## Background
We build small Cartesian handling cells for pick and place, dispensing and inspection, and rent them out. Each cell needs a motor-driven linear module of the 50 mm size: a carriage that positions a tool or part along one straight line. Cells change hands every few months. New users run axes into their ends, and modules come back dusty and short of grease.

## Goals
- Stroke 200 mm, speed 500 mm/s.
- Payload 10 kg, travelling level and centred on the table.
- Working force 200 N along the travel, at the table's face.
- Repeatability ±0.02 mm, approached from one side.
- 5,000 km of travel at the working force.
- Survives coasting into either end at full speed and payload with the drive tripped.
- Regreased without removing the load or opening the body's sides or top.
- Works cost about €450, motor included.

## Constraints
- 1,000 modules a year.
- Length with motor at most 400 mm; table at most 60 mm above the mounting face; mass at most 3.5 kg.
- Indoor use, IP40.
- Motor: our stock 200 W, 200 V servo without brake, 0.64 N m rated, 1.91 N m peak, 3,000 rpm. Flange 60 mm square, pilot 50 h7 × 3, four 4.5 mm holes on a 70 mm circle, keyed shaft 11 × 30, length 99 mm behind the flange face.
- Host bar: 50 mm wide. M4 screws in two rows 34 mm apart, at 0, 30, 155 and 280 mm, entering up to 6.4 mm. Two 4 mm pins on one row, at 97 and 197 mm. The bar ends 12 mm beyond the outer screws; the space around it is free.
- Load plate: four M4 on 34 × 42 mm (along × across), and two 3 mm pins on the diagonal of 18 × 42 mm.
- The controller reads 24 V end-of-travel signals; a broken wire must read as a limit.

# The design

## What the motor has to push
The module has to give 200 N at 500 mm/s from a motor of 0.64 N m and 3,000 rpm. A belt pulling the carriage directly from a 30-tooth, 3 mm pulley gives only 0.64 / 0.0143 = 45 N, so it would need a reducer of about 5:1. A ball screw does the reduction itself and suits the ±0.02 mm better.

The lead follows from speed and force. At 3,000 rpm a 5 mm lead reaches only 250 mm/s. A 20 mm lead gives 2π × 0.64 × 0.87 / 0.02 = 175 N, which is too little. A 10 mm lead gives 500 mm/s, 350 N rated and 1,044 N peak.

Rotor, screw and pulleys have about 2.7 × 10⁻⁵ kg m². Multiplied by (2π / 0.01)², they act like 10.7 kg, so about 21 kg moves in all. Reaching full speed in 0.1 s takes 105 N. With the 200 N of work that is still under 350 N.

## Fitting 200 mm of stroke into 400 mm
The body with its end pieces is 323.5 mm long. An in-line motor adds 99 mm and passes the limit before any coupling is counted. I fold the motor back beside the body, and a toothed belt links it to the screw at 1:1. The length is then 360 mm.

Two 30-tooth pulleys at 81 mm centres take an 84-tooth belt. The 25.5 mm left between body and motor gives access to two of the belt cover's screws. The belt box hangs 3 mm below the mounting face, in the free space beyond the host bar.

## Keeping the table low
If the nut sat over the guide block, its 25 mm bore would start at the block's top, 20 mm up. With the 18 mm of carriage that I need above the bore, the table would stand at 63 mm. Nut and block therefore stand one behind the other, and the table is at 52 mm.

One wide miniature rail, 24 × 8.5 mm, carries everything. Two narrow rails would have to be aligned to each other and would need more blocks. The screw lies 25 mm below the table, so peak thrust tips the block with 1,044 N × 25 mm = 26 N m against its rated 57 N m. With the payload's weight the static safety is about 2.1.

At 200 N the tipping moment is 5.6 N m, including the payload's 6.5 mm offset from the block. That equals 811 N, and the weight adds 98 N. Life is (5,100 / 909)³ × 50 km, about 8,800 km. The screw, rated 3.3 kN, gives (3,300 / 200)³ million turns, about 45,000 km.

## Carrying the thrust into the base
A back-to-back pair of 8 × 22 × 7 angular-contact bearings takes thrust both ways at the drive end. They sit in a square snout that reaches into the belt box, close to the pulley. A 6 mm bore bearing at the far end floats in its seat, so the screw can grow.

Thrust acts 21 mm above the drive block's seat, which makes 22 N m. The block's long foot keeps the worst two of its four M4 screws to about 660 N each. The host's first pair of screws lies under this foot.

The nut floats 0.2 mm on its screws and is tightened with the carriage at the drive end. The far support floats 0.2 mm sideways and is tightened with the carriage at the far end. The screw thus aligns itself sideways to the rail; its height at both ends comes from the machined blocks.

## Tightening the belt
The whole motor plate slides 1.2 mm each way on the snout. It is pulled outward with 100 N while its four screws are tightened. Peak torque makes 1.91 / 0.01432 = 133 N in the belt, which is more than the two spans' 100 N together. The slack span goes loose at peak, so the pull must be raised above 133 N before release, and tooth jump has to be tested.

## Closing a slot that the carriage runs through
Bellows that fold to a sixth of their open length would add about 40 mm at each end and break the length limit. A stainless strip, 31 × 0.1 mm, closes the top instead, held down by magnets. It rises through the carriage over an acetal guide, and the cap lays it down again. At the tightest radius, 45 mm, bending is 193,000 × 0.1 / 90 = 214 MPa.

## Users who hit the ends
Two TPU pads stand on each end block, 3.5 mm beyond the stroke. At full speed 21 kg carries 2.6 J. A pair of pads, estimated at 600 N/mm, stops that in 3 mm with 1.8 kN. The guide block would meet the far support after 3.8 mm.

A motor still driving at peak would bottom the pads. Braking at peak takes 2.5 mm of the 3.5 mm overtravel, which leaves about 2 ms to react. The drive's travel limits are therefore set at the ends of the stroke before a cell goes out.

## Making 1,000 a year for €450
This volume pays for extrusion dies and small moulds, but not for die casting or stamping tools.
- Base, side covers and carriage are 6063-T6 extrusions, so grooves and T-slots cost nothing extra. The base's seats for rail and end blocks lie at one level and are cut in one set-up.
- Drive block, far support and motor plate are milled from 6061-T6, because they hold bearing and pilot seats.
- Belt cover and end cap are moulded in ABS; strip guide and carriage cap in acetal. All have 0.5° of draft.
- Retainer, clamps and flag are laser-cut.
- The screw is rolled to class C7; a ground one would cost more than the repeatability needs.

## Sensors and leads
Two slot sensors stand in the side cover's T-slot, away from the motor. They conduct while clear, so a broken wire reads as a limit. No cable moves: the motor's two leads and both sensor leads leave from the frame.

## Assembly and service
The rail goes in first, then the screw with its drive block as one unit, the carriage, the far support and the side covers. Motor plate, motor, pulleys and belt follow, then guide, strip, cap and clamps. The end cap, sensors and belt cover come last.

For greasing only the end cap comes off, by two screws. With the carriage at the far end, a needle reaches nut and guide block through two holes in the far support.

## Check against the brief
- **Stroke:** met, 200 mm. The sensors are first set 5.9 and 3.9 mm inside the ends, and are slid outward to use it all.
- **Speed, force, payload:** met, with 500 mm/s, 350 N rated and 10 kg.
- **Repeatability:** to be tested.
- **Life:** guide and screw pass by calculation; belt, bearings and strip are to be tested.
- **End impact:** to be tested with a low load, missed with one whose centre lies more than about 40 mm above the table. Only 0.8 mm of pad travel is spare. At the far end the three M4 screws of the support, 5 mm from its tipping edge, each see 1.8 kN × 21 / 5 / 3 = 2.5 kN. About 0.86 kN of the impact stops the payload; with its centre 50 mm above the table, that puts 0.86 × 75 = 64 N m on the guide block, over its 57 N m. Before release, softer and longer pads must stop the carriage in 6 mm instead of 3, which halves the force and raises the limit to about 2 × (40 + 25) − 25 = 105 mm above the table. The length limit leaves 40 mm for them. Their hardness and section have still to be worked out, because the 8 mm between ball nut and side cover keeps them slim. They must then pass the end impact at full speed without buckling, with 10 kg centred as high as users may mount it. The model still has the shorter, stiffer pads.
- **Greasing:** met.
- **Length and table height:** met, 360 and 52 mm.
- **Mass:** estimated at 3.0 kg, to be weighed.
- **IP40:** to be tested; the gap under the table is 0.5 mm.
- **Motor, host bar and load plate patterns, limit signals:** met.
- **Cost:** not costed; parts, work and motor have still to be priced and added up against the €450 before release. The rolled screw, single rail, extrusions and laser-cut plates serve it.

One weak spot remains for users: motor and belt box stand 5 mm above the table, so a load plate that reaches over either of them needs a riser.

design.py (build123d, millimetres) builds the pieces and their assembly, and ends with product, the parts list, where each made piece names the folder of its shop programs. Its other words: bodies: what moves as one, the first standing still; joins: how the copies of a body hold; joints: a tree, each at 0 in the pose drawn; stops: copies that meet at the end of a range; couples: gears, screws, belts and cables; cables: drawn only; order: each copy with the way it comes from, and how far; show: about six seconds of the product at work; stands: false if it is held, hung or bolted down; mounted: what a wall, door or bench holds; bends: pressed aside as the other moves; part_of: the larger machine; in_place: wound, tied or threaded where it sits; carries: the load of its use; yearly: how many are made in a year; spec: the ratings, loads, sizes and flows of such a product; aside: pushed off its place meanwhile; drives: what moves each axis; tools: tool points with their payload; unit: two parts of one bought reducer or screw. Part 1 of 2:

FILE: design.py
"""Strip-sealed ball-screw linear module, size 50, 200 mm stroke, with a 200 W servo motor folded to the right.

x runs along the travel from the motor's mounting face, y toward the motor. Heights are above the base's underside.
"""
import math

from build123d import *


# ---- Axis
STROKE = 200
OVERTRAVEL = 3.5  # from each end of the stroke to its bumper
LEAD = 10
CARRIAGE_X = 264  # the table's middle, at the far end of the stroke
AXIS_Z = 27  # screw and motor
MOTOR_Y = 81
MOTOR_TORQUE, MOTOR_PEAK, MOTOR_RPM = 0.64, 1.91, 3000
EFFICIENCY = 0.87  # belt and screw
PAYLOAD_KG = 10

# ---- Holes and fits
PITCH = {2: 0.4, 3: 0.5, 4: 0.7, 5: 0.8}
CLEARANCE = {2: 2.4, 3: 3.4, 4: 4.5}
COUNTERSINK = 2.24  # ISO 10642 head, in screw diameters
DRILL_POINT = 140
LEAD_IN = 0.4
DOWEL_D, DOWEL_L = 3, 8
DOWEL_TIGHT, DOWEL_FREE = 2.98, 3.02  # reamers for the piece that keeps a dowel, and for the one that slips over it
SUNK_D, SUNK_DEPTH = 8, 2.3  # counterbore for an M4 button head
DRAFT = 0.5  # on mouldings

# ---- Body
BODY_W, BODY_H = 51, 40.5
TOP_R, BOTTOM_R = 2, 3
PROFILE_X, PROFILE_L = 11, 305.5  # base and side covers
PROFILE_END = PROFILE_X + PROFILE_L
END_GAP = 0.2  # between the profiles and the drive block, which its dowels alone locate
DIE_R = 0.4  # corners of the extrusions

# ---- Base
SEAT_Z, FLOOR_Z = 6, 9  # seat of rail and end blocks, and the floor beside the rail
SEAM_Z = 10  # where a cover stands on the base
BASE_INNER_Y, UPSTAND_T = 22.7, 1
RAIL_ROOM = 0.5  # on the side away from the shoulder
ROW_Y = 17  # both rows of holes in the floor
MOUNT_XS, MOUNT_TAP = (17, 47, 172, 297), (4, 6.4, 7.5)  # M4 for the host's screws, blind but for the first pair, which lies under the drive block
LOCATING_XS, LOCATING_HOLE = (114, 214), (4, 5.5, 7)  # blind, H7
END_POCKET_XS, END_POCKET_R = (37, 303), 4.5  # the end blocks' seats reach this far in

# ---- Side cover
COVER_INNER_Y = 22.5
GROOVE_W, GROOVE_DEPTH, GROOVE_Z = 2, 0.5, 23
SLOT_Z, SLOT_W = 30, 3.5  # T-slot for DIN 562 M3 square nuts
SLOT_LIP, SLOT_DEPTH, SLOT_ROOM, SLOT_WALL = 1.4, 4.2, 5.8, 1.3
LIP_Y, LIP_T = 12.5, 3
MAGNET_Y, MAGNET_W, MAGNET_H = 14.5, 1.8, 1.5
MAGNET_PLAY = 0.1  # beside and above it in its groove
COVER_SCREW_IN, COVER_SCREW_Z = 5, 17
COVER_SCREW_XS = (PROFILE_X + COVER_SCREW_IN, PROFILE_END - COVER_SCREW_IN)

# ---- End blocks
FLANGE_T = PROFILE_X - END_GAP
TONGUE_SIDE_Z, TONGUE_WAIST_Y, TONGUE_WAIST_Z, TONGUE_TOP, TONGUE_R = 20, 19.5, 25, 34, 6.5
TONGUE_NECK_Y, TONGUE_NECK_R = 12.3, 3.5
TONGUE_END, FOOT_END, FOOT_TOP = 21.5, 32, 17
FOOT_SCREW_XS, FOOT_SCREW_Y, FOOT_DOWEL_X = (17, 27), 9, 27
SNOUT_AF, SNOUT_R = 26, 3.5  # holds the bearing pair and guides the motor plate
SHOULDER_D, SHOULDER_T = 17, 2  # behind the bearing pair
NUT_ROOM_D = 25  # the ball nut's barrel runs into it
SUPPORT_X, SUPPORT_L = 308, 11
SUPPORT_SCREW_X, SUPPORT_SCREW_YS = 311.5, (-10, 0, 10)
NEEDLE_WAY_D = 2.5  # for a grease gun's needle, behind the end cap
BUMPER_W, BUMPER_H, BUMPER_L, BUMPER_R, BUMPER_Y = 6, 13, 9, 1.5, 16  # a pad on each side of the screw
BUMPER_PEG_D, BUMPER_PEG_L = 3.7, 5
# tapped holes: (thread, depth of thread, depth of drill)
COVER_TAP = (3, 6, 7.5)
CLAMP_TAP, CLAMP_THROUGH_TAP = (3, 4.4, 5.2), (3, 9, 10)  # in the far support and in the drive block
RETAINER_TAP = (3, 6.6, 8)
PLATE_TAP = (4, 7.2, 8.5)
FOOT_TAP = (4, 7.4, 8.5)
END_CAP_TAP = (2, 4.6, 6)
FOOT_DOWEL_HOLE = (DOWEL_TIGHT, DOWEL_L / 2, 5.5)  # reamed as deep as the dowel goes
FOOT_RELIEF = MOUNT_TAP[2] - SEAT_Z  # over the first pair of mounting holes, which so take as long a screw as the others

# ---- End cap
END_CAP_T, END_CAP_R, END_CAP_WALL = 7, 3, 2
END_SCREW_Y, END_SCREW_Z = 16, 11
END_BORE_D, END_BORE_DEPTH, END_BOSS_D = 4.2, 2.2, 7
END_NOTCH_PLAY = 0.3  # round the far support's neck
END_RIB_T = 1  # round the end of each T-slot

# ---- Ball screw 12 x 10 and its bearings
SCREW_D = 12
PAIR_BORE, PAIR_D, PAIR_W, PAIR_RING_D = 8, 22, 7, 12.5  # 708 angular-contact bearings
PAIR_X = -13.5  # inside the belt box, close to the pulley
PAIR_END = PAIR_X + 2 * PAIR_W
FAR_BORE, FAR_D, FAR_W, FAR_RING_D = 6, 15, 5, 8.9  # 696 bearing
FAR_X = 310
CIRCLIP_D, CIRCLIP_T, CIRCLIP_GROOVE_W = 5.7, 0.7, 0.8  # DIN 471 6 x 0.7
SPACER_D, SPACER_L, SPACER_PLAY = 12, 2, 0.1
LOCK_NUT_AF, LOCK_NUT_L = 14, 6.5  # M8 x 1
LOCK_NUT_X = PAIR_X - SPACER_L
STUB_D, STUB_X, STUB_L, STUB_FLAT, STUB_FLAT_L = 6.35, -22.2, 11, 0.5, 5.5
RETAINER_T, RETAINER_PCD = 4, 28
RETAINER_GAP = 0.7  # the pair stands this far out of its seat, so that the retainer clamps the narrowest matched pair of ISO 492 too
SNOUT_X = PAIR_X + RETAINER_GAP
NUT_D, NUT_L, NUT_FLANGE = 24, 30, 6  # no pilot: it floats 0.2 each way on its screws until they are tight
NUT_EARS, NUT_EAR_W, NUT_EAR_H, NUT_PCD, NUT_ANGLE = 39, 38, 17, 31, 15
NUT_BORE_D, NUT_BORE_DEPTH = 6, 3  # the screws' heads lie flush in the flange
GREASE_Z = AXIS_Z + 10  # the nut's grease hole

# ---- Wide miniature rail 12 and its long block, to the sizes of MGW12H: 5.1 kN dynamic, 8.2 kN static, 57 N m in pitch
RAIL_X, RAIL_L, RAIL_W, RAIL_H = 32.5, 275, 24, 8.5
RAIL_PITCH, RAIL_HOLES, RAIL_SINK = 40, 7, 4.5
RAIL_XS = [RAIL_X + RAIL_L / 2 + (k - (RAIL_HOLES - 1) / 2) * RAIL_PITCH for k in range(RAIL_HOLES)]
BLOCK_L, BLOCK_STEEL_L, BLOCK_W, BLOCK_H, BLOCK_GAP = 60.4, 45.6, 40, 14, 3.4
BLOCK_HOLES, BLOCK_THREAD = (28, 28), 3.6
BLOCK_GREASE_D, BLOCK_GREASE_DOWN = 1.2, 2.8  # in each end seal
BLOCK_X = 6.5  # from the table's middle
BLOCK_TOP = SEAT_Z + BLOCK_H

# ---- Carriage
TABLE_L, TABLE_W, TABLE_Z, TABLE_UNDER = 44, 50, 52, 41
LEDGE_W, NOTCH_W, NOTCH_DEPTH = 8, 12, 2.5
LEDGE_Y = TABLE_W / 2 - LEDGE_W
TABLE_HOLES, TABLE_DOWEL_X = (34, 42), 9
TABLE_TAP, TABLE_DOWEL_HOLE, FLAG_TAP = (4, 7, 8.8), (DOWEL_D, 5, 6.5), (3, 5, 6.5)
CATCH_DEPTH, CATCH_H, CATCH_L, CATCH_CUTTER_D = 0.8, 1.7, 42.4, 16  # grooves for the cap's barbs
PRY_Z = 45  # a nick at each corner of the table takes the blade that frees the cap
WEB_Z, NECK_Y = 44.5, 11
WEB_L, WEB_STEP, WEB_STEP_R = 34, 2, 3.5  # beyond this length the web is cut down, clear of the strip
SLIDER_START, SLIDER_Y, SLIDER_TOP, TAIL_TOP = -24, 19, 36.5, 39.8
SLIDER_END = SUPPORT_X - BUMPER_L - OVERTRAVEL - CARRIAGE_X
SKIRT_Y, SKIRT_TOP, SKIRT_BOTTOM = 21.8, 25, 18  # the lips that locate it on the block
BLOCK_PLAY, TUNNEL_W = 0.06, 14
BLOCK_BORE_D, BLOCK_SCREW_Z = 5.8, 25
NUT_TAP = (3, 6, 7.5)
NIPPLE_HEAD, NIPPLE_THREAD, NIPPLE_TAP = 2, 3, 5
PEG_X, PEG_D, PEG_L, PEG_PLAY, PEG_HOLE = 8, 3, 3, 0.2, 3.5

# ---- Sealing strip, its guide and clamps
STRIP_W, STRIP_T = 31, 0.1
STRIP_X0, STRIP_X1 = 0.5, 320
STRIP_HOLE = 4.2  # wide on its M3 screws, to set the strip's slack
ARCH_ANGLE, ARCH_FOOT_R, ARCH_CROWN_R, ARCH_STRAIGHT = 16, 60, 45, 13.5
ARCH_RADII = ARCH_FOOT_R + STRIP_T + ARCH_CROWN_R
ARCH_RISE = ARCH_RADII * (1 - math.cos(math.radians(ARCH_ANGLE))) + ARCH_STRAIGHT * math.sin(math.radians(ARCH_ANGLE))
ARCH_HALF = ARCH_RADII * math.sin(math.radians(ARCH_ANGLE)) + ARCH_STRAIGHT * math.cos(math.radians(ARCH_ANGLE))
GUIDE_L, GUIDE_W, GUIDE_WALL = 30, 30, 1.6  # the strip leaves its crown well before its ends
CLAMP_L, CLAMP_W, CLAMP_T, CLAMP_R = 9, 32, 1.2, 3
CLAMP_XS, CLAMP_PITCH, CLAMP_NOSE = (5, 315.5), 19, 4  # the screws, and how far the rounded edge lies inboard of them

# ---- Carriage cap
CAP_L, CAP_CORNER_R, CAP_CROWN_R, CAP_TOP, CAP_WALL = 76, 12, 95, 50.4, 1.5
RIB_L, RIB_Y, RIB_TOP = 44, 11, 50.6
CAP_PLAY = 0.1
SHOE_X, SHOE_R, SHOE_DIP = 36.5, 10, 0.02  # a round shoe under each end lays the strip down, and runs out in the rim
FENCE_Y = 15.8  # walls that steer the strip and stand on the carriage
SHELL_Z = 46.7  # a level inside the crown's wall at the ledges' ends
ARM_Y, ARM_W, ARM_T = 19.5, 3, 1  # four snap arms
BARB, BARB_LAND = 0.6, 0.4

# ---- Belt box
BOX_H, BOX_DEPTH, BOX_R, BOX_WALL = 60, 36.5, 2, 1.5
BOX_Y0, BOX_Y1 = -BODY_W / 2, MOTOR_Y + BOX_H / 2
BOX_SCREWS = [(-15, 21), (15, 21), (40, 21), (40, -21)]  # (y, z) from the screw's axis
BOSS_D, INSERT_D, INSERT_L = 7, 4, 5
BOSS_RIB_T, BOSS_RIB_H = 1.2, 10
PLATE_T, PLATE_PLAY, PLATE_R = 8, 0.25, 1
PLATE_SCREWS = [(y, z) for y in (-19, 19) for z in (9, -21.5)]  # (y, z) from the screw's axis
BOX_BORE_D, BOX_BORE_DEPTH = 6.5, 3.2
TAKE_UP, SNOUT_PLAY = 1.2, 0.1  # the plate slides this far each way on the snout, with the motor, to tighten the belt
PILOT_SUNK, PULLEY_WAY_D = 3.5, 36

# ---- Belt stage, HTD 3M
BELT_PITCH, BELT_W, BELT_BACK, BELT_LAND = 3, 9, 0.8, 0.4
BELT_TOOTH = [(0.35, 1.15), (0.65, 0.95), (0.85, 0.55), (1, 0)]  # half a tooth: along the belt, below the land
TEETH, PULLEY_D, PULLEY_FACE = 30, 27.85, 10.3
PULLEY_FLANGE_D, PULLEY_FLANGE_T, HUB_D, HUB_L = 32, 1.2, 22, 7.5
BELT_TEETH = TEETH + 2 * MOTOR_Y // BELT_PITCH
BELT_X = STUB_X - STUB_L / 2
HUB_X = BELT_X + PULLEY_FACE / 2 + PULLEY_FLANGE_T + HUB_L
STUB_SET_L, MOTOR_SET_L = 8, 4  # set screws

# ---- Servo motor, 60 mm frame: pilot 50 h7, four holes on a 70 circle, shaft 11 with a DIN 6885 key
MOTOR_SIDE, MOTOR_FLANGE_T, MOTOR_FLANGE_R = 60, 6.5, 5
MOTOR_PILOT_D, MOTOR_PILOT_L, MOTOR_PCD = 50, 3, 70
MOTOR_HOLES = MOTOR_PCD / math.sqrt(2)
MOTOR_STACK = [(8, 60), (70.5, 59.4), (75.2, 60), (75.8, 58.6), (95.5, 59.4)]  # (end, side): flange's collar, stator, bracket, gasket, encoder cover
PRY_W, PRY_DEPTH, PRY_OFF = 6, 3, 17  # notches in the flange's face, beside two of its corners
MOTOR_L, FLUTE_R, LOBE_R = 99, 4.5, 2
SHAFT_D, SHAFT_L = 11, 30
ROTOR_D, ROTOR_X, ROTOR_L, AIR_GAP = 28, 18, 38, 0.5
KEY_W, KEY_L, KEY_SUNK, KEY_X = 4, 16, 2.5, -20
LEAD_D, SLEEVE_D, BOOT_L, POWER_X, ENCODER_X = 5, 6.5, 24, 32, 72
CORE_D, CORE_PITCH = 1.9, 2  # the power lead's four 0.75 mm2 cores
POWER_LEAD_Y, ENCODER_LEAD_Y, PLUG_Y = 42, 54, 94  # from the motor's axis
PLUG_PITCH, PLUG_BODY_L, PLUG_PIN_L, PLUG_GRIP_L = 4.2, 12.5, 8.5, 4

# ---- Slot sensors and flag
SENSOR_XS, SENSOR_PITCH = (62, 264), 19
SENSOR_T, SENSOR_OUT, SENSOR_UP, SENSOR_DOWN = 6.2, 13.6, 16, 10  # up and down from the screws
SHROUD_T, SHROUD_H = 5.4, 4  # round the plug
GAP_Y, GAP_W, GAP_DEPTH = 6.5, 5, 9
EAR_L, EAR_H, EAR_T = 26, 6.4, 3.5
SENSOR_PLUG_L, SENSOR_PLUG_W, SENSOR_PLUG_T, SENSOR_PLUG_Y, SENSOR_RIB_T = 13, 11.5, 4.6, 7.3, 2
SENSOR_LEAD_D, SENSOR_LEAD_DROP, SENSOR_LEAD_L = 2.6, 7.5, 19.5
WASHER_D, WASHER_T = 9, 0.8  # ISO 7093 M3
SQUARE_NUT_AF, SQUARE_NUT_T = 5.5, 1.8  # DIN 562 M3
FLAG_T = 2  # thick enough for its countersink
FLAG_W, FLAG_R, FLAG_BOTTOM, FLAG_HEEL = 11.8, 1, 38.5, 3.9

LIFT = BOX_H / 2 - AXIS_Z  # the belt box hangs below the base
ON_MIN = (Align.CENTER, Align.CENTER, Align.MIN)
ON_MAX = (Align.CENTER, Align.CENTER, Align.MAX)
FORE, AFT, LEFT, RIGHT, UP, DOWN = (1, 0, 0), (-1, 0, 0), (0, 1, 0), (0, -1, 0), (0, 0, 1), (0, 0, -1)


# ---------------------------------------------------------------- shared features
def facing(point, outward):
    """A place on a face: its z points out of the material."""
    return Plane(point, z_dir=outward).location


def cross_holes(pcd, angle):
    """Four (y, z) on a circle, at an angle above and below the level."""
    y, z = pcd / 2 * math.cos(math.radians(angle)), pcd / 2 * math.sin(math.radians(angle))
    return [(y, z), (-y, z), (-y, -z), (y, -z)]


def corners(a, b):
    return [(-a / 2, -b / 2), (a / 2, -b / 2), (a / 2, b / 2), (-a / 2, b / 2)]


def mirrored(half):
    """A symmetric outline from its +y half."""
    return half + [(-y, *rest) for y, *rest in reversed(half)]


def rounded(outline):
    """A sketch from corners (u, v) or (u, v, radius)."""
    with BuildSketch() as shape:
        with BuildLine():
            Polyline([corner[:2] for corner in outline], close=True)
        make_face()
        for u, v, radius in [corner for corner in outline if len(corner) == 3]:
            fillet(shape.vertices().sort_by_distance((u, v, 0))[0], radius)
    return shape.sketch


def blind_hole(d, depth, drill_d, drill_depth):
    """What a drill and then a tap or reamer take away below a face."""
    point = drill_d / 2 / math.tan(math.radians(DRILL_POINT / 2))
    with BuildPart() as hole:
        with BuildSketch(Plane.XZ):
            Polygon((0, 0), (0, -drill_depth - point), (drill_d / 2, -drill_depth), (drill_d / 2, -depth), (d / 2, -depth), (d / 2, 0), align=None)
        revolve(axis=Axis.Z)
    return hole.part


def tapped(d, depth, drill_depth):
    return blind_hole(d, depth, d - PITCH[d], drill_depth)


def reamed(d, depth, drill_depth):
    return blind_hole(d, depth, round(d - 0.2, 1), drill_depth)


def rims(part, radius, axis, position):
    """The circular edges of a radius that lie at a position along an axis."""
    circles = part.edges().filter_by(GeomType.CIRCLE).filter_by(lambda edge: abs(edge.radius - radius) < 0.001)
    return circles.filter_by_position(axis, position - 0.001, position + 0.001)


RETAINER_SCREWS = cross_holes(RETAINER_PCD, 45)
NUT_SCREWS = cross_holes(NUT_PCD, NUT_ANGLE)
MOTOR_SCREWS = [(MOTOR_Y + y, z) for y, z in corners(MOTOR_HOLES, MOTOR_HOLES)]
BLOCK_SCREWS = [(BLOCK_X + x, y) for x, y in corners(*BLOCK_HOLES)]
FOOT_SCREWS = [(x, side * FOOT_SCREW_Y) for x in FOOT_SCREW_XS for side in (-1, 1)]
FOOT_DOWELS = [(FOOT_DOWEL_X, side * ROW_Y) for side in (-1, 1)]
FOOT_RELIEFS = [(MOUNT_XS[0], side * ROW_Y) for side in (-1, 1)]
SUPPORT_SCREWS = [(SUPPORT_SCREW_X, y) for y in SUPPORT_SCREW_YS]
MOUNT_HOLES = [(x, side * ROW_Y) for x in MOUNT_XS for side in (-1, 1)]
TABLE_DOWELS = [(side * TABLE_DOWEL_X, side * TABLE_HOLES[1] / 2) for side in (-1, 1)]
NEEDLE_WAYS = [(0, z - AXIS_Z) for z in (GREASE_Z, BLOCK_TOP - BLOCK_GREASE_DOWN)]
BODY_OUTLINE = mirrored([(BODY_W / 2, 0, BOTTOM_R), (BODY_W / 2, BODY_H, TOP_R)])
SNOUT_OUTLINE = [(y, z, SNOUT_R) for y, z in corners(SNOUT_AF, SNOUT_AF)]
TONGUE_SIDE = [(COVER_INNER_Y, SEAT_Z), (COVER_INNER_Y, TONGUE_SIDE_Z), (TONGUE_WAIST_Y, TONGUE_WAIST_Z, TONGUE_R), (TONGUE_WAIST_Y, TONGUE_TOP)]
TONGUE_OUTLINE = mirrored(TONGUE_SIDE)  # what lies between the side covers
SUPPORT_OUTLINE = mirrored(TONGUE_SIDE + [(TONGUE_NECK_Y, TONGUE_TOP, TONGUE_NECK_R), (TONGUE_NECK_Y, BODY_H)])
NUT_ROOM_X = PAIR_END + SHOULDER_T


# ---------------------------------------------------------------- body
def base_wall():
    """The +y wall of the base, from its outer foot over the top to the floor."""
    return [(BODY_W / 2, 0, BOTTOM_R), (BODY_W / 2, SEAM_Z), (BASE_INNER_Y + UPSTAND_T, SEAM_Z),
            (BASE_INNER_Y + UPSTAND_T, SEAM_Z + GROOVE_W, DIE_R), (BASE_INNER_Y, SEAM_Z + GROOVE_W, DIE_R), (BASE_INNER_Y, FLOOR_Z)]


def make_base():
    with BuildPart() as base:
        with BuildSketch(Plane.YZ.offset(PROFILE_X)):
            add(rounded(mirrored(base_wall())))
        extrude(amount=PROFILE_L)
        with BuildSketch(Plane.XY.offset(SEAT_Z)):  # rail seat with its shoulder at -y, and the seats of both end blocks
            with Locations((PROFILE_X, RAIL_ROOM / 2)):
                Rectangle(PROFILE_L, RAIL_W + RAIL_ROOM, align=(Align.MIN, Align.CENTER))
            for x, side in zip(END_POCKET_XS, (Align.MAX, Align.MIN)):
                with Locations((x, 0)):
                    RectangleRounded(PROFILE_L, 2 * BASE_INNER_Y, END_POCKET_R, align=(side, Align.CENTER))
        extrude(amount=FLOOR_Z - SEAT_Z, mode=Mode.SUBTRACT)
        with Locations([(x, 0) for x in RAIL_XS]):  # M4
            Hole(4 / 2)
        with Locations([facing((x, y, 0), DOWN) for x, y in MOUNT_HOLES]):
            add(tapped(*MOUNT_TAP), mode=Mode.SUBTRACT)
        with Locations([facing((x, ROW_Y, 0), DOWN) for x in LOCATING_XS]):
            add(reamed(*LOCATING_HOLE), mode=Mode.SUBTRACT)
        with Locations(FOOT_DOWELS):
            Hole(DOWEL_FREE / 2)
        with Locations([facing((x, y, 0), DOWN) for x, y in FOOT_SCREWS + SUPPORT_SCREWS]):
            CounterBoreHole(CLEARANCE[4] / 2, SUNK_D / 2, SUNK_DEPTH)
    return base.part


def cover_outline():
    """Section of the cover on the +y side, from its skirt up the outside and down the inside."""
    face, sunk = BODY_W / 2, BODY_W / 2 - GROOVE_DEPTH
    lip, floor, back = face - SLOT_LIP, face - SLOT_DEPTH, face - SLOT_DEPTH - SLOT_WALL
    mouth, room, boss = SLOT_W / 2, SLOT_ROOM / 2, SLOT_ROOM / 2 + SLOT_WALL
    skirt, rebate = BASE_INNER_Y + UPSTAND_T + 0.1, SEAM_Z + GROOVE_W + 0.2
    magnet_out, magnet_in = (MAGNET_Y + side * (MAGNET_W / 2 + MAGNET_PLAY) for side in (1, -1))
    magnet_floor = BODY_H - MAGNET_PLAY - MAGNET_H
    return [(sunk, SEAM_Z), (sunk, SEAM_Z + GROOVE_W), (face, SEAM_Z + GROOVE_W),
            (face, GROOVE_Z - GROOVE_W / 2), (sunk, GROOVE_Z - GROOVE_W / 2), (sunk, GROOVE_Z + GROOVE_W / 2), (face, GROOVE_Z + GROOVE_W / 2),
            (face, SLOT_Z - mouth), (lip, SLOT_Z - mouth), (lip, SLOT_Z - room), (floor, SLOT_Z - room, DIE_R),
            (floor, SLOT_Z + room, DIE_R), (lip, SLOT_Z + room), (lip, SLOT_Z + mouth), (face, SLOT_Z + mouth),
            (face, BODY_H, TOP_R), (magnet_out, BODY_H), (magnet_out, magnet_floor), (magnet_in, magnet_floor), (magnet_in, BODY_H),
            (LIP_Y, BODY_H, DIE_R), (LIP_Y, BODY_H - LIP_T, DIE_R), (COVER_INNER_Y, BODY_H - LIP_T, 1),
            (COVER_INNER_Y, SLOT_Z + boss, 1), (back, SLOT_Z + boss, 1), (back, SLOT_Z - boss, 1), (COVER_INNER_Y, SLOT_Z - boss, DIE_R),
            (COVER_INNER_Y, rebate, DIE_R), (skirt, rebate), (skirt, SEAM_Z, DIE_R)]


def make_side_cover():
    with BuildPart() as cover:
        with BuildSketch(Plane.YZ):
            add(rounded(cover_outline()))
        extrude(amount=PROFILE_L / 2, both=True)
        with Locations([facing((end * (PROFILE_L / 2 - COVER_SCREW_IN), BODY_W / 2, COVER_SCREW_Z), LEFT) for end in (-1, 1)]):
            Hole(CLEARANCE[3] / 2)
    return cover.part


def make_drive_block():
    with BuildPart() as block:
        with BuildSketch(Plane.YZ):  # flange
            add(rounded(BODY_OUTLINE))
        extrude(amount=FLANGE_T)
        with BuildSketch(Plane.YZ.shift_origin((0, 0, AXIS_Z))):  # snout
            add(rounded(SNOUT_OUTLINE))
        extrude(amount=SNOUT_X)
        with BuildSketch(Plane.YZ.offset(FLANGE_T)):  # tongue
            add(rounded(TONGUE_OUTLINE))
        extrude(amount=TONGUE_END - FLANGE_T)
        with Locations((TONGUE_END, 0, SEAT_Z)):  # foot
            Box(FOOT_END - TONGUE_END, 2 * COVER_INNER_Y, FOOT_TOP - SEAT_Z, align=(Align.MIN, Align.CENTER, Align.MIN))
        with Locations(facing((SNOUT_X, 0, AXIS_Z), AFT)):  # H7 seat of the bearing pair
            CounterBoreHole(SHOULDER_D / 2, PAIR_D / 2, PAIR_END - SNOUT_X)
        with Locations(facing((NUT_ROOM_X, 0, AXIS_Z), FORE)):
            Cylinder(NUT_ROOM_D / 2, FOOT_END - NUT_ROOM_X, align=ON_MIN, mode=Mode.SUBTRACT)
        chamfer(rims(block, PAIR_D / 2, Axis.X, SNOUT_X), LEAD_IN)
        with Locations([facing((SNOUT_X, y, AXIS_Z + z), AFT) for y, z in RETAINER_SCREWS]):
            add(tapped(*RETAINER_TAP), mode=Mode.SUBTRACT)
        with Locations([facing((0, y, AXIS_Z + z), AFT) for y, z in PLATE_SCREWS]):
            add(tapped(*PLATE_TAP), mode=Mode.SUBTRACT)
        with Locations([facing((TONGUE_END, y, AXIS_Z + z), FORE) for y, z in NUT_SCREWS]):  # a key reaches the nut's screws; then the bumpers' pegs shut them
            Hole(CLEARANCE[3] / 2)
        with Locations([facing((CLAMP_XS[0], side * CLAMP_PITCH / 2, BODY_H), UP) for side in (-1, 1)]):
            add(tapped(*CLAMP_THROUGH_TAP), mode=Mode.SUBTRACT)
        with Locations([facing((COVER_SCREW_XS[0], side * COVER_INNER_Y, COVER_SCREW_Z), (0, side, 0)) for side in (-1, 1)]):
            add(tapped(*COVER_TAP), mode=Mode.SUBTRACT)
        with Locations([facing((x, y, SEAT_Z), DOWN) for x, y in FOOT_SCREWS]):
            add(tapped(*FOOT_TAP), mode=Mode.SUBTRACT)
        with Locations([facing((x, y, SEAT_Z), DOWN) for x, y in FOOT_DOWELS]):
            add(reamed(*FOOT_DOWEL_HOLE), mode=Mode.SUBTRACT)
        with Locations([facing((x, y, SEAT_Z), DOWN) for x, y in FOOT_RELIEFS]):  # room for the tips of the host's screws
            Hole(CLEARANCE[4] / 2, FOOT_RELIEF)
    return block.part


def make_far_support():
    with BuildPart() as support:
        with BuildSketch(Plane.YZ):
            add(rounded(SUPPORT_OUTLINE))
        extrude(amount=SUPPORT_L)
        with Locations(facing((0, 0, AXIS_Z), AFT)):  # the far bearing floats in this H7 bore
            Hole(FAR_D / 2)
        chamfer(rims(support, FAR_D / 2, Axis.X, 0), LEAD_IN)
        with Locations([facing((0, y, AXIS_Z + z), AFT) for y, z in NUT_SCREWS]):  # for the bumpers' pegs
            Hole(CLEARANCE[3] / 2)
        with Locations([facing((0, y, AXIS_Z + z), AFT) for y, z in NEEDLE_WAYS]):  # in line with the nut's nipple and the guide block's grease hole
            Hole(NEEDLE_WAY_D / 2)
        with Locations([facing((x - SUPPORT_X, y, SEAT_Z), DOWN) for x, y in SUPPORT_SCREWS]):
            add(tapped(*FOOT_TAP), mode=Mode.SUBTRACT)
        with Locations([facing((CLAMP_XS[1] - SUPPORT_X, side * CLAMP_PITCH / 2, BODY_H), UP) for side in (-1, 1)]):
            add(tapped(*CLAMP_TAP), mode=Mode.SUBTRACT)
        with Locations([facing((COVER_SCREW_XS[1] - SUPPORT_X, side * COVER_INNER_Y, COVER_SCREW_Z), (0, side, 0)) for side in (-1, 1)]):
            add(tapped(*COVER_TAP), mode=Mode.SUBTRACT)
        with Locations([facing((SUPPORT_L, side * END_SCREW_Y, END_SCREW_Z), FORE) for side in (-1, 1)]):
            add(tapped(*END_CAP_TAP), mode=Mode.SUBTRACT)
    return support.part


END_BOSS_X = SUPPORT_X + SUPPORT_L - PROFILE_END


def make_end_cap():
    middle = Plane.YZ.shift_origin((0, 0, BODY_H / 2))
    pocket_w = SLOT_DEPTH - END_CAP_WALL
    with BuildPart() as cap:
        with BuildSketch(middle):
            Rectangle(BODY_W, BODY_H)
        extrude(amount=END_CAP_T, taper=DRAFT)
        fillet(cap.edges().group_by(Axis.X)[-1] + cap.edges().filter_by(lambda edge: edge.length < BODY_H / 2).group_by(Axis.Z)[0], END_CAP_R)
        fillet(cap.edges().filter_by(lambda edge: edge.length < END_CAP_T).group_by(Axis.Z)[-1], TOP_R)
        with BuildSketch(middle) as hollow:
            Rectangle(BODY_W - 2 * END_CAP_WALL, BODY_H - 2 * END_CAP_WALL)
            with Locations([(side * (BODY_W / 2 - END_CAP_WALL - pocket_w / 2), SLOT_Z - BODY_H / 2) for side in (-1, 1)]):
                # each T-slot ends in a blind pocket, whose rib keeps chips out of the body
                Rectangle(pocket_w + 2 * END_RIB_T, SLOT_ROOM + 2 * END_RIB_T, mode=Mode.SUBTRACT)
                Rectangle(pocket_w, SLOT_ROOM)
            fillet(hollow.vertices(), END_CAP_R - END_CAP_WALL)
        extrude(amount=END_CAP_T - END_CAP_WALL, taper=DRAFT, mode=Mode.SUBTRACT)
        fillet(cap.faces().filter_by(Plane.YZ).group_by(Axis.X)[-2].edges(), 0.5)
        with Locations((0, 0, BODY_H)):  # the far support's neck comes up under the strip clamp
            Box(END_BOSS_X + END_NOTCH_PLAY, 2 * (TONGUE_NECK_Y + END_NOTCH_PLAY), 2 * END_CAP_WALL, align=(Align.MIN, Align.CENTER, Align.MAX), mode=Mode.SUBTRACT)
        with Locations([facing((END_BOSS_X, side * END_SCREW_Y, END_SCREW_Z), FORE) for side in (-1, 1)]):
            Cylinder(END_BOSS_D / 2, END_CAP_T - END_CAP_WALL - END_BOSS_X, align=ON_MIN)
        with Locations([facing((END_CAP_T, side * END_SCREW_Y, END_SCREW_Z), FORE) for side in (-1, 1)]):
            CounterBoreHole(CLEARANCE[2] / 2, END_BORE_D / 2, END_BORE_DEPTH)
    return cap.part


def make_bumper():
    """It stands on z = 0, with the screw toward -x."""
    with BuildPart() as bumper:
        with BuildSketch():
            RectangleRounded(BUMPER_W, BUMPER_H, BUMPER_R)
        extrude(amount=BUMPER_L, taper=DRAFT)
        with Locations([(y - BUMPER_Y, z) for y, z in NUT_SCREWS if y > 0]):
            Cylinder(BUMPER_PEG_D / 2, BUMPER_PEG_L, align=ON_MAX)
        chamfer(rims(bumper, BUMPER_PEG_D / 2, Axis.Z, -BUMPER_PEG_L), LEAD_IN)
    return bumper.part


def make_magnet_strip():
    with BuildPart() as magnet:
        Box(PROFILE_L - 1, MAGNET_W, MAGNET_H, align=ON_MAX)
    return magnet.part


# ---------------------------------------------------------------- screw, bearings and guide
STUB_END, SCREW_END = STUB_X - STUB_L, FAR_X + FAR_W + 2.5
LOCK_THREAD_END = LOCK_NUT_X + 1.5


def make_ball_screw():
    # The ball track is drawn plain, at its outer diameter
    steps = [(STUB_END, STUB_X, STUB_D), (STUB_X, PAIR_END, PAIR_BORE), (PAIR_END, FAR_X - 1, SCREW_D), (FAR_X - 1, FAR_X, FAR_BORE + 2), (FAR_X, SCREW_END, FAR_BORE)]
    with BuildPart() as screw:
        for start, end, d in steps:
            with Locations(facing((start, 0, 0), FORE)):
                Cylinder(d / 2, end - start, align=ON_MIN)
        for d, x in ((STUB_D, STUB_END), (PAIR_BORE, STUB_X), (SCREW_D, PAIR_END), (SCREW_D, FAR_X - 1), (FAR_BORE, SCREW_END)):
            chamfer(rims(screw, d / 2, Axis.X, x), LEAD_IN)
        with BuildSketch(Plane.YZ.offset(FAR_X + FAR_W)):  # circlip groove
            Circle(FAR_BORE)
            Circle(CIRCLIP_D / 2, mode=Mode.SUBTRACT)
        extrude(amount=CIRCLIP_GROOVE_W, mode=Mode.SUBTRACT)
        with Locations([facing((BELT_X, y * (STUB_D / 2 - STUB_FLAT), z * (STUB_D / 2 - STUB_FLAT)), (0, y, z)) for y, z in ((-1, 0), (0, 1))]):
            Box(STUB_FLAT_L, STUB_FLAT_L, STUB_D, align=ON_MIN, mode=Mode.SUBTRACT)  # flats for the set screws
    return screw.part


def make_ball_nut():
    """Mounting face on x = 0."""
    with BuildPart() as nut:
        with BuildSketch(Plane.YZ):
            Circle(NUT_D / 2)
        extrude(amount=-NUT_L)
        chamfer(rims(nut, NUT_D / 2, Axis.X, -NUT_L), LEAD_IN)
        with BuildSketch(Plane.YZ):  # ears
            Circle(NUT_EARS / 2)
            Rectangle(NUT_EAR_W, NUT_EAR_H, mode=Mode.INTERSECT)
        extrude(amount=-NUT_FLANGE)
        with Locations([facing((-NUT_FLANGE, y, z), AFT) for y, z in NUT_SCREWS]):
            CounterBoreHole(CLEARANCE[3] / 2, NUT_BORE_D / 2, NUT_BORE_DEPTH)
        with Locations(facing((0, 0, 0), FORE), facing((-NUT_L, 0, 0), AFT)):  # bore, and the wipers' seats
            CounterBoreHole(SCREW_D / 2, SCREW_D / 2 + 2, 0.5)
        with Locations(facing((0, 0, GREASE_Z - AXIS_Z), FORE)):  # grease hole, and its way down to the balls
            Cylinder(1, NUT_FLANGE + 2, align=ON_MAX, mode=Mode.SUBTRACT)
        with Locations((-NUT_FLANGE, 0, 0)):
            Cylinder(0.75, GREASE_Z - AXIS_Z, align=ON_MIN, mode=Mode.SUBTRACT)
    return nut.part


def make_ring(bore, outside, width, edge=0):
    with BuildPart() as ring:
        with BuildSketch():
            Circle(outside / 2)
            Circle(bore / 2, mode=Mode.SUBTRACT)
        extrude(amount=width)
        if edge:
            chamfer(ring.edges().filter_by(GeomType.CIRCLE).group_by(SortBy.RADIUS)[-1], edge)
    return ring.part


def make_outer_ring(ring_d, outside, width):
    # A bearing's outer ring, balls and shields are drawn as one
    with BuildPart() as ring:
        add(make_ring(ring_d + 0.2, outside, width, 0.3))
        with Locations(facing((0, 0, 0), DOWN), facing((0, 0, width), UP)):
            Cylinder((3 * outside + ring_d) / 8, 0.3, align=ON_MAX, mode=Mode.SUBTRACT)
    return ring.part


def make_bearing_retainer():
    with BuildPart() as retainer:
        with BuildSketch():
            add(rounded(SNOUT_OUTLINE))
        extrude(amount=RETAINER_T)
        Hole(SHOULDER_D / 2)
        with Locations(RETAINER_SCREWS):
            Hole(CLEARANCE[3] / 2)
    return retainer.part


def make_bearing_spacer():
    with BuildPart() as spacer:
        Cylinder(SPACER_D / 2, SPACER_L, align=ON_MIN)
        Hole((PAIR_BORE + SPACER_PLAY) / 2)
    return spacer.part


def make_lock_nut():
    with BuildPart() as nut:
        with BuildSketch():
            RegularPolygon(LOCK_NUT_AF / 2, 6, major_radius=False)
            Circle(LOCK_NUT_AF / 2 + 0.8, mode=Mode.INTERSECT)
            Circle(PAIR_BORE / 2, mode=Mode.SUBTRACT)
        extrude(amount=LOCK_NUT_L)
        with Locations(facing((0, 0, LOCK_NUT_L / 2), LEFT)):  # M3 locking screw
            Cylinder(3 / 2, LOCK_NUT_AF, align=ON_MIN, mode=Mode.SUBTRACT)
    return nut.part


def make_circlip():
    inner, lug, back = CIRCLIP_D / 2, 2.7, 1.3
    with BuildPart() as clip:
        with BuildSketch():
            with Locations((0, 0.2 * back)):
                Circle(inner + 0.8 * back)
            with Locations((-2, -0.6 * inner), (2, -0.6 * inner)):
                Rectangle(2.4, inner + lug, align=(Align.CENTER, Align.MAX))
            Circle(inner + lug, mode=Mode.INTERSECT)
            Circle(inner, mode=Mode.SUBTRACT)
            Rectangle(1.6, inner + 2 * lug, align=(Align.CENTER, Align.MAX), mode=Mode.SUBTRACT)
            with Locations((-2, -3.9), (2, -3.9)):  # for the pliers
                Circle(0.6, mode=Mode.SUBTRACT)
        extrude(amount=CIRCLIP_T)
    return clip.part


def rail_outline(play):
    side, track = RAIL_W / 2 + play, RAIL_W / 2 - 1 + play
    return mirrored([(side, 0), (side, 4), (track, 5), (track, 5.8), (side, 6.8), (side, RAIL_H - 0.4 + play), (side - 0.4, RAIL_H + play)])


def make_guide_rail():
    with BuildPart() as rail:
        with BuildSketch(Plane.YZ):
            add(rounded(rail_outline(0)))
        extrude(amount=RAIL_L / 2, both=True)
        with Locations((0, 0, RAIL_H)), GridLocations(RAIL_PITCH, 0, RAIL_HOLES, 1):
            CounterBoreHole(CLEARANCE[4] / 2, 4, RAIL_SINK)
    return rail.part


def make_guide_block():
    with BuildPart() as block:
        with Locations((0, 0, BLOCK_GAP)):
            Box(BLOCK_STEEL_L, BLOCK_W, BLOCK_H - BLOCK_GAP, align=ON_MIN)
            chamfer(block.edges().filter_by(Axis.X).group_by(Axis.Z)[-1], LEAD_IN)
            Box(BLOCK_L, BLOCK_W - 1, BLOCK_H - BLOCK_GAP - 0.5, align=ON_MIN)  # ball returns and end seals
        with BuildSketch(Plane.YZ):
            add(rounded(rail_outline(0.05)))
        extrude(amount=BLOCK_L, both=True, mode=Mode.SUBTRACT)
        with Locations([(x, y, BLOCK_H) for x, y in corners(*BLOCK_HOLES)]):
            Cylinder(3 / 2, BLOCK_THREAD, align=ON_MAX, mode=Mode.SUBTRACT)
        with Locations([facing((end * BLOCK_L / 2, 0, BLOCK_H - BLOCK_GREASE_DOWN), (end, 0, 0)) for end in (-1, 1)]):
            Cylinder(BLOCK_GREASE_D / 2, (BLOCK_L - BLOCK_STEEL_L) / 2, align=ON_MAX, mode=Mode.SUBTRACT)
    return block.part


# ---------------------------------------------------------------- carriage and strip
def carriage_side():
    """The +y side of the carriage's section, from its lip up to the ledge's outer edge."""
    return [(SKIRT_Y, SKIRT_BOTTOM, DIE_R), (SKIRT_Y, SKIRT_TOP, DIE_R), (SLIDER_Y, SKIRT_TOP, 1), (SLIDER_Y, SLIDER_TOP, DIE_R),
            (NECK_Y, SLIDER_TOP, 1), (NECK_Y, TABLE_UNDER, 1), (TABLE_W / 2, TABLE_UNDER), (TABLE_W / 2, TABLE_Z)]


CATCH_CUTTER_X = TABLE_L / 2 - CATCH_DEPTH + CATCH_CUTTER_D / 2


def make_carriage():
    lip = (BLOCK_W + BLOCK_PLAY) / 2
    with BuildPart() as carriage:
        with BuildSketch(Plane.YZ.offset(SLIDER_START)):
            add(rounded(mirrored(carriage_side() + [(LEDGE_Y, TABLE_Z), (LEDGE_Y, WEB_Z)])))
            # seat on the guide block, with a lead-in on each lip
            add(rounded(mirrored([(lip + LEAD_IN, SKIRT_BOTTOM), (lip, SKIRT_BOTTOM + LEAD_IN), (lip, BLOCK_TOP)])), mode=Mode.SUBTRACT)
            with Locations((0, BLOCK_TOP)):  # tunnel, open below so that the carriage drops over the screw
                SlotCenterToCenter(2 * (AXIS_Z - BLOCK_TOP), TUNNEL_W, rotation=90, mode=Mode.SUBTRACT)
        extrude(amount=SLIDER_END - SLIDER_START)
        with Locations([(end * TABLE_L, 0, TAIL_TOP) for end in (-1, 1)]):  # nose and tail pass under the strip
            Box(TABLE_L, 2 * TABLE_W, TABLE_Z, align=ON_MIN, mode=Mode.SUBTRACT)
        with BuildSketch(Plane.XY.offset(WEB_Z)):  # and so do the web's ends
            with Locations([(end * (WEB_L + TABLE_L) / 2, 0) for end in (-1, 1)]):
                RectangleRounded(TABLE_L, 2 * LEDGE_Y, WEB_STEP_R)
        extrude(amount=-WEB_STEP, mode=Mode.SUBTRACT)
        with Locations((0, 0, TABLE_Z)):  # a notch in each ledge takes the flag
            Box(NOTCH_W, 2 * TABLE_W, NOTCH_DEPTH, align=ON_MAX, mode=Mode.SUBTRACT)
        with BuildSketch(Plane.XY.offset(TABLE_UNDER)):  # a groove along the foot of each end takes the cap's barbs
            with Locations([(end * CATCH_CUTTER_X, 0) for end in (-1, 1)]):
                SlotCenterToCenter(CATCH_L, CATCH_CUTTER_D, rotation=90)
        extrude(amount=CATCH_H, mode=Mode.SUBTRACT)
        with Locations([(x, y, PRY_Z) for x, y in corners(2 * CATCH_CUTTER_X, TABLE_W)]):
            Cylinder(CATCH_CUTTER_D / 2, CATCH_H, align=ON_MIN, mode=Mode.SUBTRACT)
        with Locations([facing((SLIDER_START, y, AXIS_Z + z), AFT) for y, z in NUT_SCREWS]):
            add(tapped(*NUT_TAP), mode=Mode.SUBTRACT)
        with Locations([(x, y, TABLE_Z) for x, y in corners(*TABLE_HOLES)]):
            add(tapped(*TABLE_TAP), mode=Mode.SUBTRACT)
        with Locations([(x, y, TABLE_Z) for x, y in TABLE_DOWELS]):
            add(reamed(*TABLE_DOWEL_HOLE), mode=Mode.SUBTRACT)
        with Locations([(0, side * TABLE_HOLES[1] / 2, TABLE_Z - NOTCH_DEPTH) for side in (-1, 1)]):
            add(tapped(*FLAG_TAP), mode=Mode.SUBTRACT)
        with Locations([(x, y, WEB_Z) for x, y in BLOCK_SCREWS]):
            CounterBoreHole(CLEARANCE[3] / 2, BLOCK_BORE_D / 2, WEB_Z - BLOCK_SCREW_Z)
        with Locations([(end * PEG_X, 0, WEB_Z) for end in (-1, 1)]):
            Cylinder(PEG_D / 2, PEG_HOLE, align=ON_MAX, mode=Mode.SUBTRACT)
        with Locations(facing((SLIDER_END, 0, GREASE_Z), FORE)):  # M3 for the nipple, and the grease's way through to the nut
            CounterBoreHole((3 - PITCH[3]) / 2, 3 / 2, NIPPLE_TAP)
    return carriage.part


def make_grease_nipple():
    with BuildPart() as nipple:
        with BuildSketch():
            RegularPolygon(2, 6, major_radius=False)
        extrude(amount=NIPPLE_HEAD)
        Cylinder(3 / 2, NIPPLE_THREAD, align=ON_MAX)
        with Locations((0, 0, NIPPLE_HEAD)):
            CounterSinkHole(0.5, 1.5)
    return nipple.part


def crown(radius, top, width):
    """A drum across the travel, whose top lies at a height."""
    with BuildPart() as drum:
        with Locations((0, 0, top - radius)):
            Cylinder(radius, width, rotation=(90, 0, 0))
    return drum.part


GUIDE_TOP = BODY_H + ARCH_RISE - WEB_Z


def make_strip_guide():
    with BuildPart() as guide:
        with BuildSketch():
            RectangleRounded(GUIDE_L, GUIDE_W, 2)
        extrude(amount=2 * GUIDE_TOP, taper=DRAFT)
        add(crown(ARCH_CROWN_R, GUIDE_TOP, TABLE_W), mode=Mode.INTERSECT)
        with BuildPart(mode=Mode.SUBTRACT):  # cored from below
            with BuildSketch():
                RectangleRounded(GUIDE_L - 4 * GUIDE_WALL, GUIDE_W - 2 * GUIDE_WALL, 1)
            extrude(amount=GUIDE_TOP, taper=DRAFT)
            add(crown(ARCH_CROWN_R - GUIDE_WALL, GUIDE_TOP - GUIDE_WALL, TABLE_W), mode=Mode.INTERSECT)
        with Locations([(end * PEG_X, 0, -PEG_L) for end in (-1, 1)]):
            Cylinder((PEG_D - PEG_PLAY) / 2, PEG_L + GUIDE_TOP - GUIDE_WALL, align=ON_MIN)
        chamfer(guide.edges().group_by(Axis.Z)[0], LEAD_IN)
    return guide.part


CATCH_Z = TABLE_UNDER + CATCH_H - CAP_PLAY


def cap_windows(way):
    """The cap's two cut-outs for the ledges, drafted up (1) or down (-1) from the tips of the barbs."""
    with BuildPart() as windows:
        with BuildSketch(Plane.XY.offset(CATCH_Z)):
            with Locations([(0, side * (LEDGE_Y - CAP_PLAY + TABLE_W / 2)) for side in (-1, 1)]):
                Rectangle(TABLE_L + 2 * CAP_PLAY, TABLE_W)
        extrude(amount=way * (TABLE_Z - TABLE_UNDER), taper=-DRAFT)
    return windows.part


def cap_ribs(inset):
    """A level rib beside each ledge, or what lies further in by inset."""
    width, foot = LEDGE_Y - RIB_Y, WEB_Z if inset else SHELL_Z
    with BuildPart() as ribs:
        with BuildSketch(Plane.XY.offset(foot)):
            with Locations([(0, side * (RIB_Y + width / 2)) for side in (-1, 1)]):
                Rectangle(RIB_L - 2 * inset, width - 2 * inset)
        extrude(amount=RIB_TOP - inset - foot, taper=DRAFT)
    return ribs.part


def make_carriage_cap():
    rim = Plane.XY.offset(TABLE_UNDER)
    with BuildPart() as cap:
        with BuildSketch(rim):
            RectangleRounded(CAP_L, TABLE_W, CAP_CORNER_R)
        extrude(amount=TABLE_Z - TABLE_UNDER, taper=DRAFT)
        add(crown(CAP_CROWN_R, CAP_TOP, 2 * TABLE_W), mode=Mode.INTERSECT)
        fillet(cap.edges().filter_by(Axis.Y).filter_by_position(Axis.Z, TABLE_UNDER + 1, TABLE_Z).filter_by(lambda edge: abs(edge.center().X) > TABLE_L / 2), 0.6)
        add(cap_ribs(0))
        add(cap_ribs(CAP_WALL), mode=Mode.SUBTRACT)
        with BuildPart(mode=Mode.SUBTRACT):  # room for the strip's arch, and the cored corners
            with BuildSketch(rim):
                RectangleRounded(CAP_L - 2 * CAP_WALL, TABLE_W - 2 * CAP_WALL, CAP_CORNER_R - CAP_WALL)
            extrude(amount=TABLE_Z - TABLE_UNDER, taper=DRAFT)
            with BuildSketch(rim):  # a fence beside each ledge
                with Locations([(0, side * (FENCE_Y + TABLE_W / 2)) for side in (-1, 1)]):
                    Rectangle(TABLE_L, TABLE_W)
            extrude(amount=TABLE_Z - TABLE_UNDER, taper=-DRAFT, mode=Mode.SUBTRACT)
            add(crown(CAP_CROWN_R - CAP_WALL, CAP_TOP - CAP_WALL, 2 * TABLE_W), mode=Mode.INTERSECT)
            with Locations([(end * SHOE_X, 0, TABLE_UNDER - SHOE_DIP + SHOE_R) for end in (-1, 1)]):  # shoes
                Cylinder(SHOE_R, TABLE_W, rotation=(90, 0, 0), mode=Mode.SUBTRACT)
        with Locations((0, 0, WEB_Z)):  # the fences stand on the carriage's web
            Box(TABLE_L + 4 * CAP_PLAY, 2 * LEDGE_Y, WEB_Z - TABLE_UNDER, align=ON_MAX, mode=Mode.SUBTRACT)
        wall = TABLE_L / 2 + CAP_PLAY
        with BuildSketch(rim):  # snap arms, which hang from the crown at the ledges' ends
            with Locations(corners(2 * wall, 2 * ARM_Y)):
                Rectangle(2 * ARM_T, ARM_W)
        extrude(amount=SHELL_Z - TABLE_UNDER, taper=-DRAFT)
        add([cap_windows(1), cap_windows(-1)], mode=Mode.SUBTRACT)
        barb = [(wall + BARB, CATCH_Z), (wall - BARB, CATCH_Z), (wall - BARB, CATCH_Z - BARB_LAND), (wall + 0.05, TABLE_UNDER), (wall + BARB, TABLE_UNDER)]
        for end in (-1, 1):  # barbs: a 30 degree lead-in, and a square catch
            with BuildSketch([Plane.XZ.offset(side * ARM_Y) for side in (-1, 1)]):
                add(rounded([(end * x, z) for x, z in barb]))
            extrude(amount=ARM_W / 2, both=True)
    return cap.part

def make_sealing_strip():
    """As it lies over the carriage; its origin is under the arch's crown."""
    with BuildPart() as strip:
        with BuildSketch(Plane.XZ):
            with BuildLine():
                for lift in (0, STRIP_T):  # underside, then top
                    path = Line((STRIP_X0 - CARRIAGE_X, lift), (-ARCH_HALF, lift))
                    foot, top = (ARCH_FOOT_R + STRIP_T - lift, ARCH_ANGLE), (ARCH_CROWN_R + lift, -2 * ARCH_ANGLE)
                    for curve in (foot, top):
                        bend = JernArc(path @ 1, path % 1, *curve)
                        path = Line(bend @ 1, bend @ 1 + (bend % 1) * ARCH_STRAIGHT)
                    bend = JernArc(path @ 1, path % 1, *foot)
                    Line(bend @ 1, (STRIP_X1 - CARRIAGE_X, lift))
                for x in (STRIP_X0, STRIP_X1):
                    Line((x - CARRIAGE_X, 0), (x - CARRIAGE_X, STRIP_T))
            make_face()
        extrude(amount=STRIP_W / 2, both=True)
        with Locations([(x - CARRIAGE_X, side * CLAMP_PITCH / 2) for x in CLAMP_XS for side in (-1, 1)]):
            Hole(STRIP_HOLE / 2)
    return strip.part


CLAMP_OUTLINE = [(CLAMP_NOSE - CLAMP_L, -CLAMP_W / 2, 0.5), (CLAMP_NOSE, -CLAMP_W / 2, CLAMP_R), (CLAMP_NOSE, CLAMP_W / 2, CLAMP_R), (CLAMP_NOSE - CLAMP_L, CLAMP_W / 2, 0.5)]


def make_strip_clamp():
    with BuildPart() as clamp:
        with BuildSketch():
            add(rounded(CLAMP_OUTLINE))
        extrude(amount=CLAMP_T)
        with GridLocations(0, CLAMP_PITCH, 1, 2):
            Hole(CLEARANCE[3] / 2)
    return clamp.part


FLAG_REACH = BODY_W / 2 + GAP_Y - FLAG_T / 2 - TABLE_HOLES[1] / 2  # from its screw to the blade's inner face
FLAG_DROP = TABLE_Z - NOTCH_DEPTH - FLAG_BOTTOM


def make_sensor_flag():
    with BuildPart() as flag:
        with BuildSketch(Plane.YZ):
            add(rounded([(FLAG_HEEL, 0), (FLAG_HEEL, FLAG_T), (-FLAG_REACH - FLAG_T, FLAG_T, FLAG_R + FLAG_T),
                         (-FLAG_REACH - FLAG_T, -FLAG_DROP), (-FLAG_REACH, -FLAG_DROP), (-FLAG_REACH, 0, FLAG_R)]))
        extrude(amount=FLAG_W / 2, both=True)
        with Locations((0, 0, FLAG_T)):
            CounterSinkHole(CLEARANCE[3] / 2, COUNTERSINK * 3 / 2, counter_sink_angle=90)
    return flag.part


# ---------------------------------------------------------------- belt box
PLATE_INSET = BOX_WALL + PLATE_PLAY
PLATE_OUTLINE = [(y + (BOX_Y0 + BOX_Y1) / 2, z, PLATE_R) for y, z in corners(BOX_Y1 - BOX_Y0 - 2 * PLATE_INSET, BOX_H - 2 * PLATE_INSET)]
WINDOW_OUTLINE = [(y, z, SNOUT_R) for y, z in corners(SNOUT_AF + 2 * TAKE_UP, SNOUT_AF + SNOUT_PLAY)]


def make_motor_plate():
    with BuildPart() as plate:
        with BuildSketch(Plane.YZ):
            add(rounded(PLATE_OUTLINE))
            add(rounded(WINDOW_OUTLINE), mode=Mode.SUBTRACT)
            with Locations(PLATE_SCREWS):
                SlotCenterToCenter(2 * TAKE_UP, CLEARANCE[4], mode=Mode.SUBTRACT)
            with Locations(MOTOR_SCREWS):  # M4
                Circle(4 / 2, mode=Mode.SUBTRACT)
        extrude(amount=-PLATE_T)
        with Locations(facing((0, MOTOR_Y, 0), FORE)):  # H7 seat of the motor's 50 h7 pilot
            CounterBoreHole(PULLEY_WAY_D / 2, MOTOR_PILOT_D / 2, PILOT_SUNK)
        chamfer(rims(plate, MOTOR_PILOT_D / 2, Axis.X, 0), LEAD_IN)
        with Locations([facing((0, y, z), FORE) for y, z in BOX_SCREWS]):
            CounterBoreHole(CLEARANCE[3] / 2, BOX_BORE_D / 2, BOX_BORE_DEPTH)
    return plate.part


def belt_box(inset):
    """The belt cover's outside, or what lies further in by inset."""
    with BuildPart() as box:
        with BuildSketch(Plane.YZ):
            with Locations(((BOX_Y0 + BOX_Y1) / 2, 0)):
                Rectangle(BOX_Y1 - BOX_Y0 - 2 * inset, BOX_H - 2 * inset)
        extrude(amount=inset - BOX_DEPTH, taper=DRAFT)
        fillet(box.edges().filter_by_position(Axis.X, -BOX_DEPTH - 1, -1), max(BOX_R - inset, 0.8))
    return box.part


def make_belt_cover():
    boss_l = BOX_DEPTH - BOX_WALL - PLATE_T
    with BuildPart() as cover:
        add(belt_box(0))
        add(belt_box(BOX_WALL), mode=Mode.SUBTRACT)
        with BuildSketch(Plane.YZ.offset(-PLATE_T)):  # bosses that stand on the motor plate
            with Locations(BOX_SCREWS):
                Circle(BOSS_D / 2)
        extrude(amount=-boss_l, taper=-DRAFT)
        with BuildSketch(Plane.YZ.offset(BOX_WALL + BOSS_RIB_H - BOX_DEPTH)):  # ribs tie their feet to the walls
            for y, z in BOX_SCREWS:
                with Locations((y, (z + math.copysign(BOX_H / 2 - BOX_WALL / 2, z)) / 2)):
                    Rectangle(BOSS_RIB_T, BOX_H / 2 - BOX_WALL / 2 - abs(z))
        extrude(amount=-BOSS_RIB_H, taper=-DRAFT)
        with BuildSketch(Plane.YZ.offset(-PLATE_T)):  # cored for M3 heat-set inserts
            with Locations(BOX_SCREWS):
                Circle(INSERT_D / 2)
        extrude(amount=-boss_l, taper=DRAFT, mode=Mode.SUBTRACT)
    return cover.part


def pulley_teeth(start_angle):
    with BuildSketch() as teeth:
        Circle(PULLEY_D / 2)
        with PolarLocations(PULLEY_D / 2, TEETH, start_angle=start_angle):
            SlotOverall(2.6, 2.05, mode=Mode.SUBTRACT)
    return teeth.sketch


def make_motor_pulley():
    """Hub on z = 0; set screws along x and y, the first over the keyway. Its two flanges steer the belt."""
    teeth_z = HUB_L + PULLEY_FLANGE_T
    with BuildPart() as pulley:
        Cylinder(HUB_D / 2, HUB_L, align=ON_MIN)
        with Locations((0, 0, HUB_L), (0, 0, teeth_z + PULLEY_FACE)):
            Cylinder(PULLEY_FLANGE_D / 2, PULLEY_FLANGE_T, align=ON_MIN)
        with BuildSketch(Plane.XY.offset(teeth_z)):
            add(pulley_teeth(90))
        extrude(amount=PULLEY_FACE)
        Hole(SHAFT_D / 2)
        chamfer(rims(pulley, SHAFT_D / 2, Axis.Z, 0), LEAD_IN)
        Box(SHAFT_D / 2 + 1.8, KEY_W, 4 * teeth_z + 2 * PULLEY_FACE, align=(Align.MIN, Align.CENTER, Align.CENTER), mode=Mode.SUBTRACT)
        with Locations(facing((0, 0, HUB_L / 2), FORE), facing((0, 0, HUB_L / 2), LEFT)):
            Cylinder(4 / 2 + 0.01, HUB_D, align=ON_MIN, mode=Mode.SUBTRACT)
    return pulley.part


def make_screw_pulley():
    """Without hub or flanges, so that the belt runs next to the bearings and slides on; set screws along x and y."""
    with BuildPart() as pulley:
        with BuildSketch():
            add(pulley_teeth(0))
        extrude(amount=STUB_L)
        Hole(STUB_D / 2)
        chamfer(rims(pulley, STUB_D / 2, Axis.Z, 0), LEAD_IN / 2)
        with Locations(facing((0, 0, STUB_L / 2), FORE), facing((0, 0, STUB_L / 2), LEFT)):
            Cylinder(4 / 2 + 0.01, PULLEY_D, align=ON_MIN, mode=Mode.SUBTRACT)
    return pulley.part


def belt_point(along, out):
    """The point that lies along the belt's loop and outside its pitch line."""
    radius = TEETH * BELT_PITCH / (2 * math.pi)
    back, along = divmod(along, BELT_TEETH * BELT_PITCH / 2)
    turn = max(along - MOTOR_Y, 0) / radius
    u, v = min(along, MOTOR_Y) + (radius + out) * math.sin(turn), (radius + out) * math.cos(turn)
    return (MOTOR_Y - u, -v) if back else (u, v)


def make_timing_belt():
    tooth = [(-along, depth) for along, depth in reversed(BELT_TOOTH)] + BELT_TOOTH
    with BuildPart() as belt:
        with BuildSketch(Plane.YZ):
            with Locations((MOTOR_Y / 2, 0)):
                SlotCenterToCenter(MOTOR_Y, TEETH * BELT_PITCH / math.pi + 2 * BELT_BACK)
            add(rounded([belt_point((k + 0.5) * BELT_PITCH + along, -BELT_LAND - depth) for k in range(BELT_TEETH) for along, depth in tooth]), mode=Mode.SUBTRACT)
        extrude(amount=BELT_W / 2, both=True)
    return belt.part


# ---------------------------------------------------------------- motor and sensors
def motor_outline(side):
    """A square with a flute at each corner for the fixing screws."""
    edge, flute = side / 2, MOTOR_HOLES / 2 - FLUTE_R
    corner = [(edge, flute, LOBE_R), (flute, flute, FLUTE_R), (flute, edge, LOBE_R)]
    half = corner + [(-v, u, radius) for u, v, radius in corner]
    return half + [(-u, -v, radius) for u, v, radius in half]
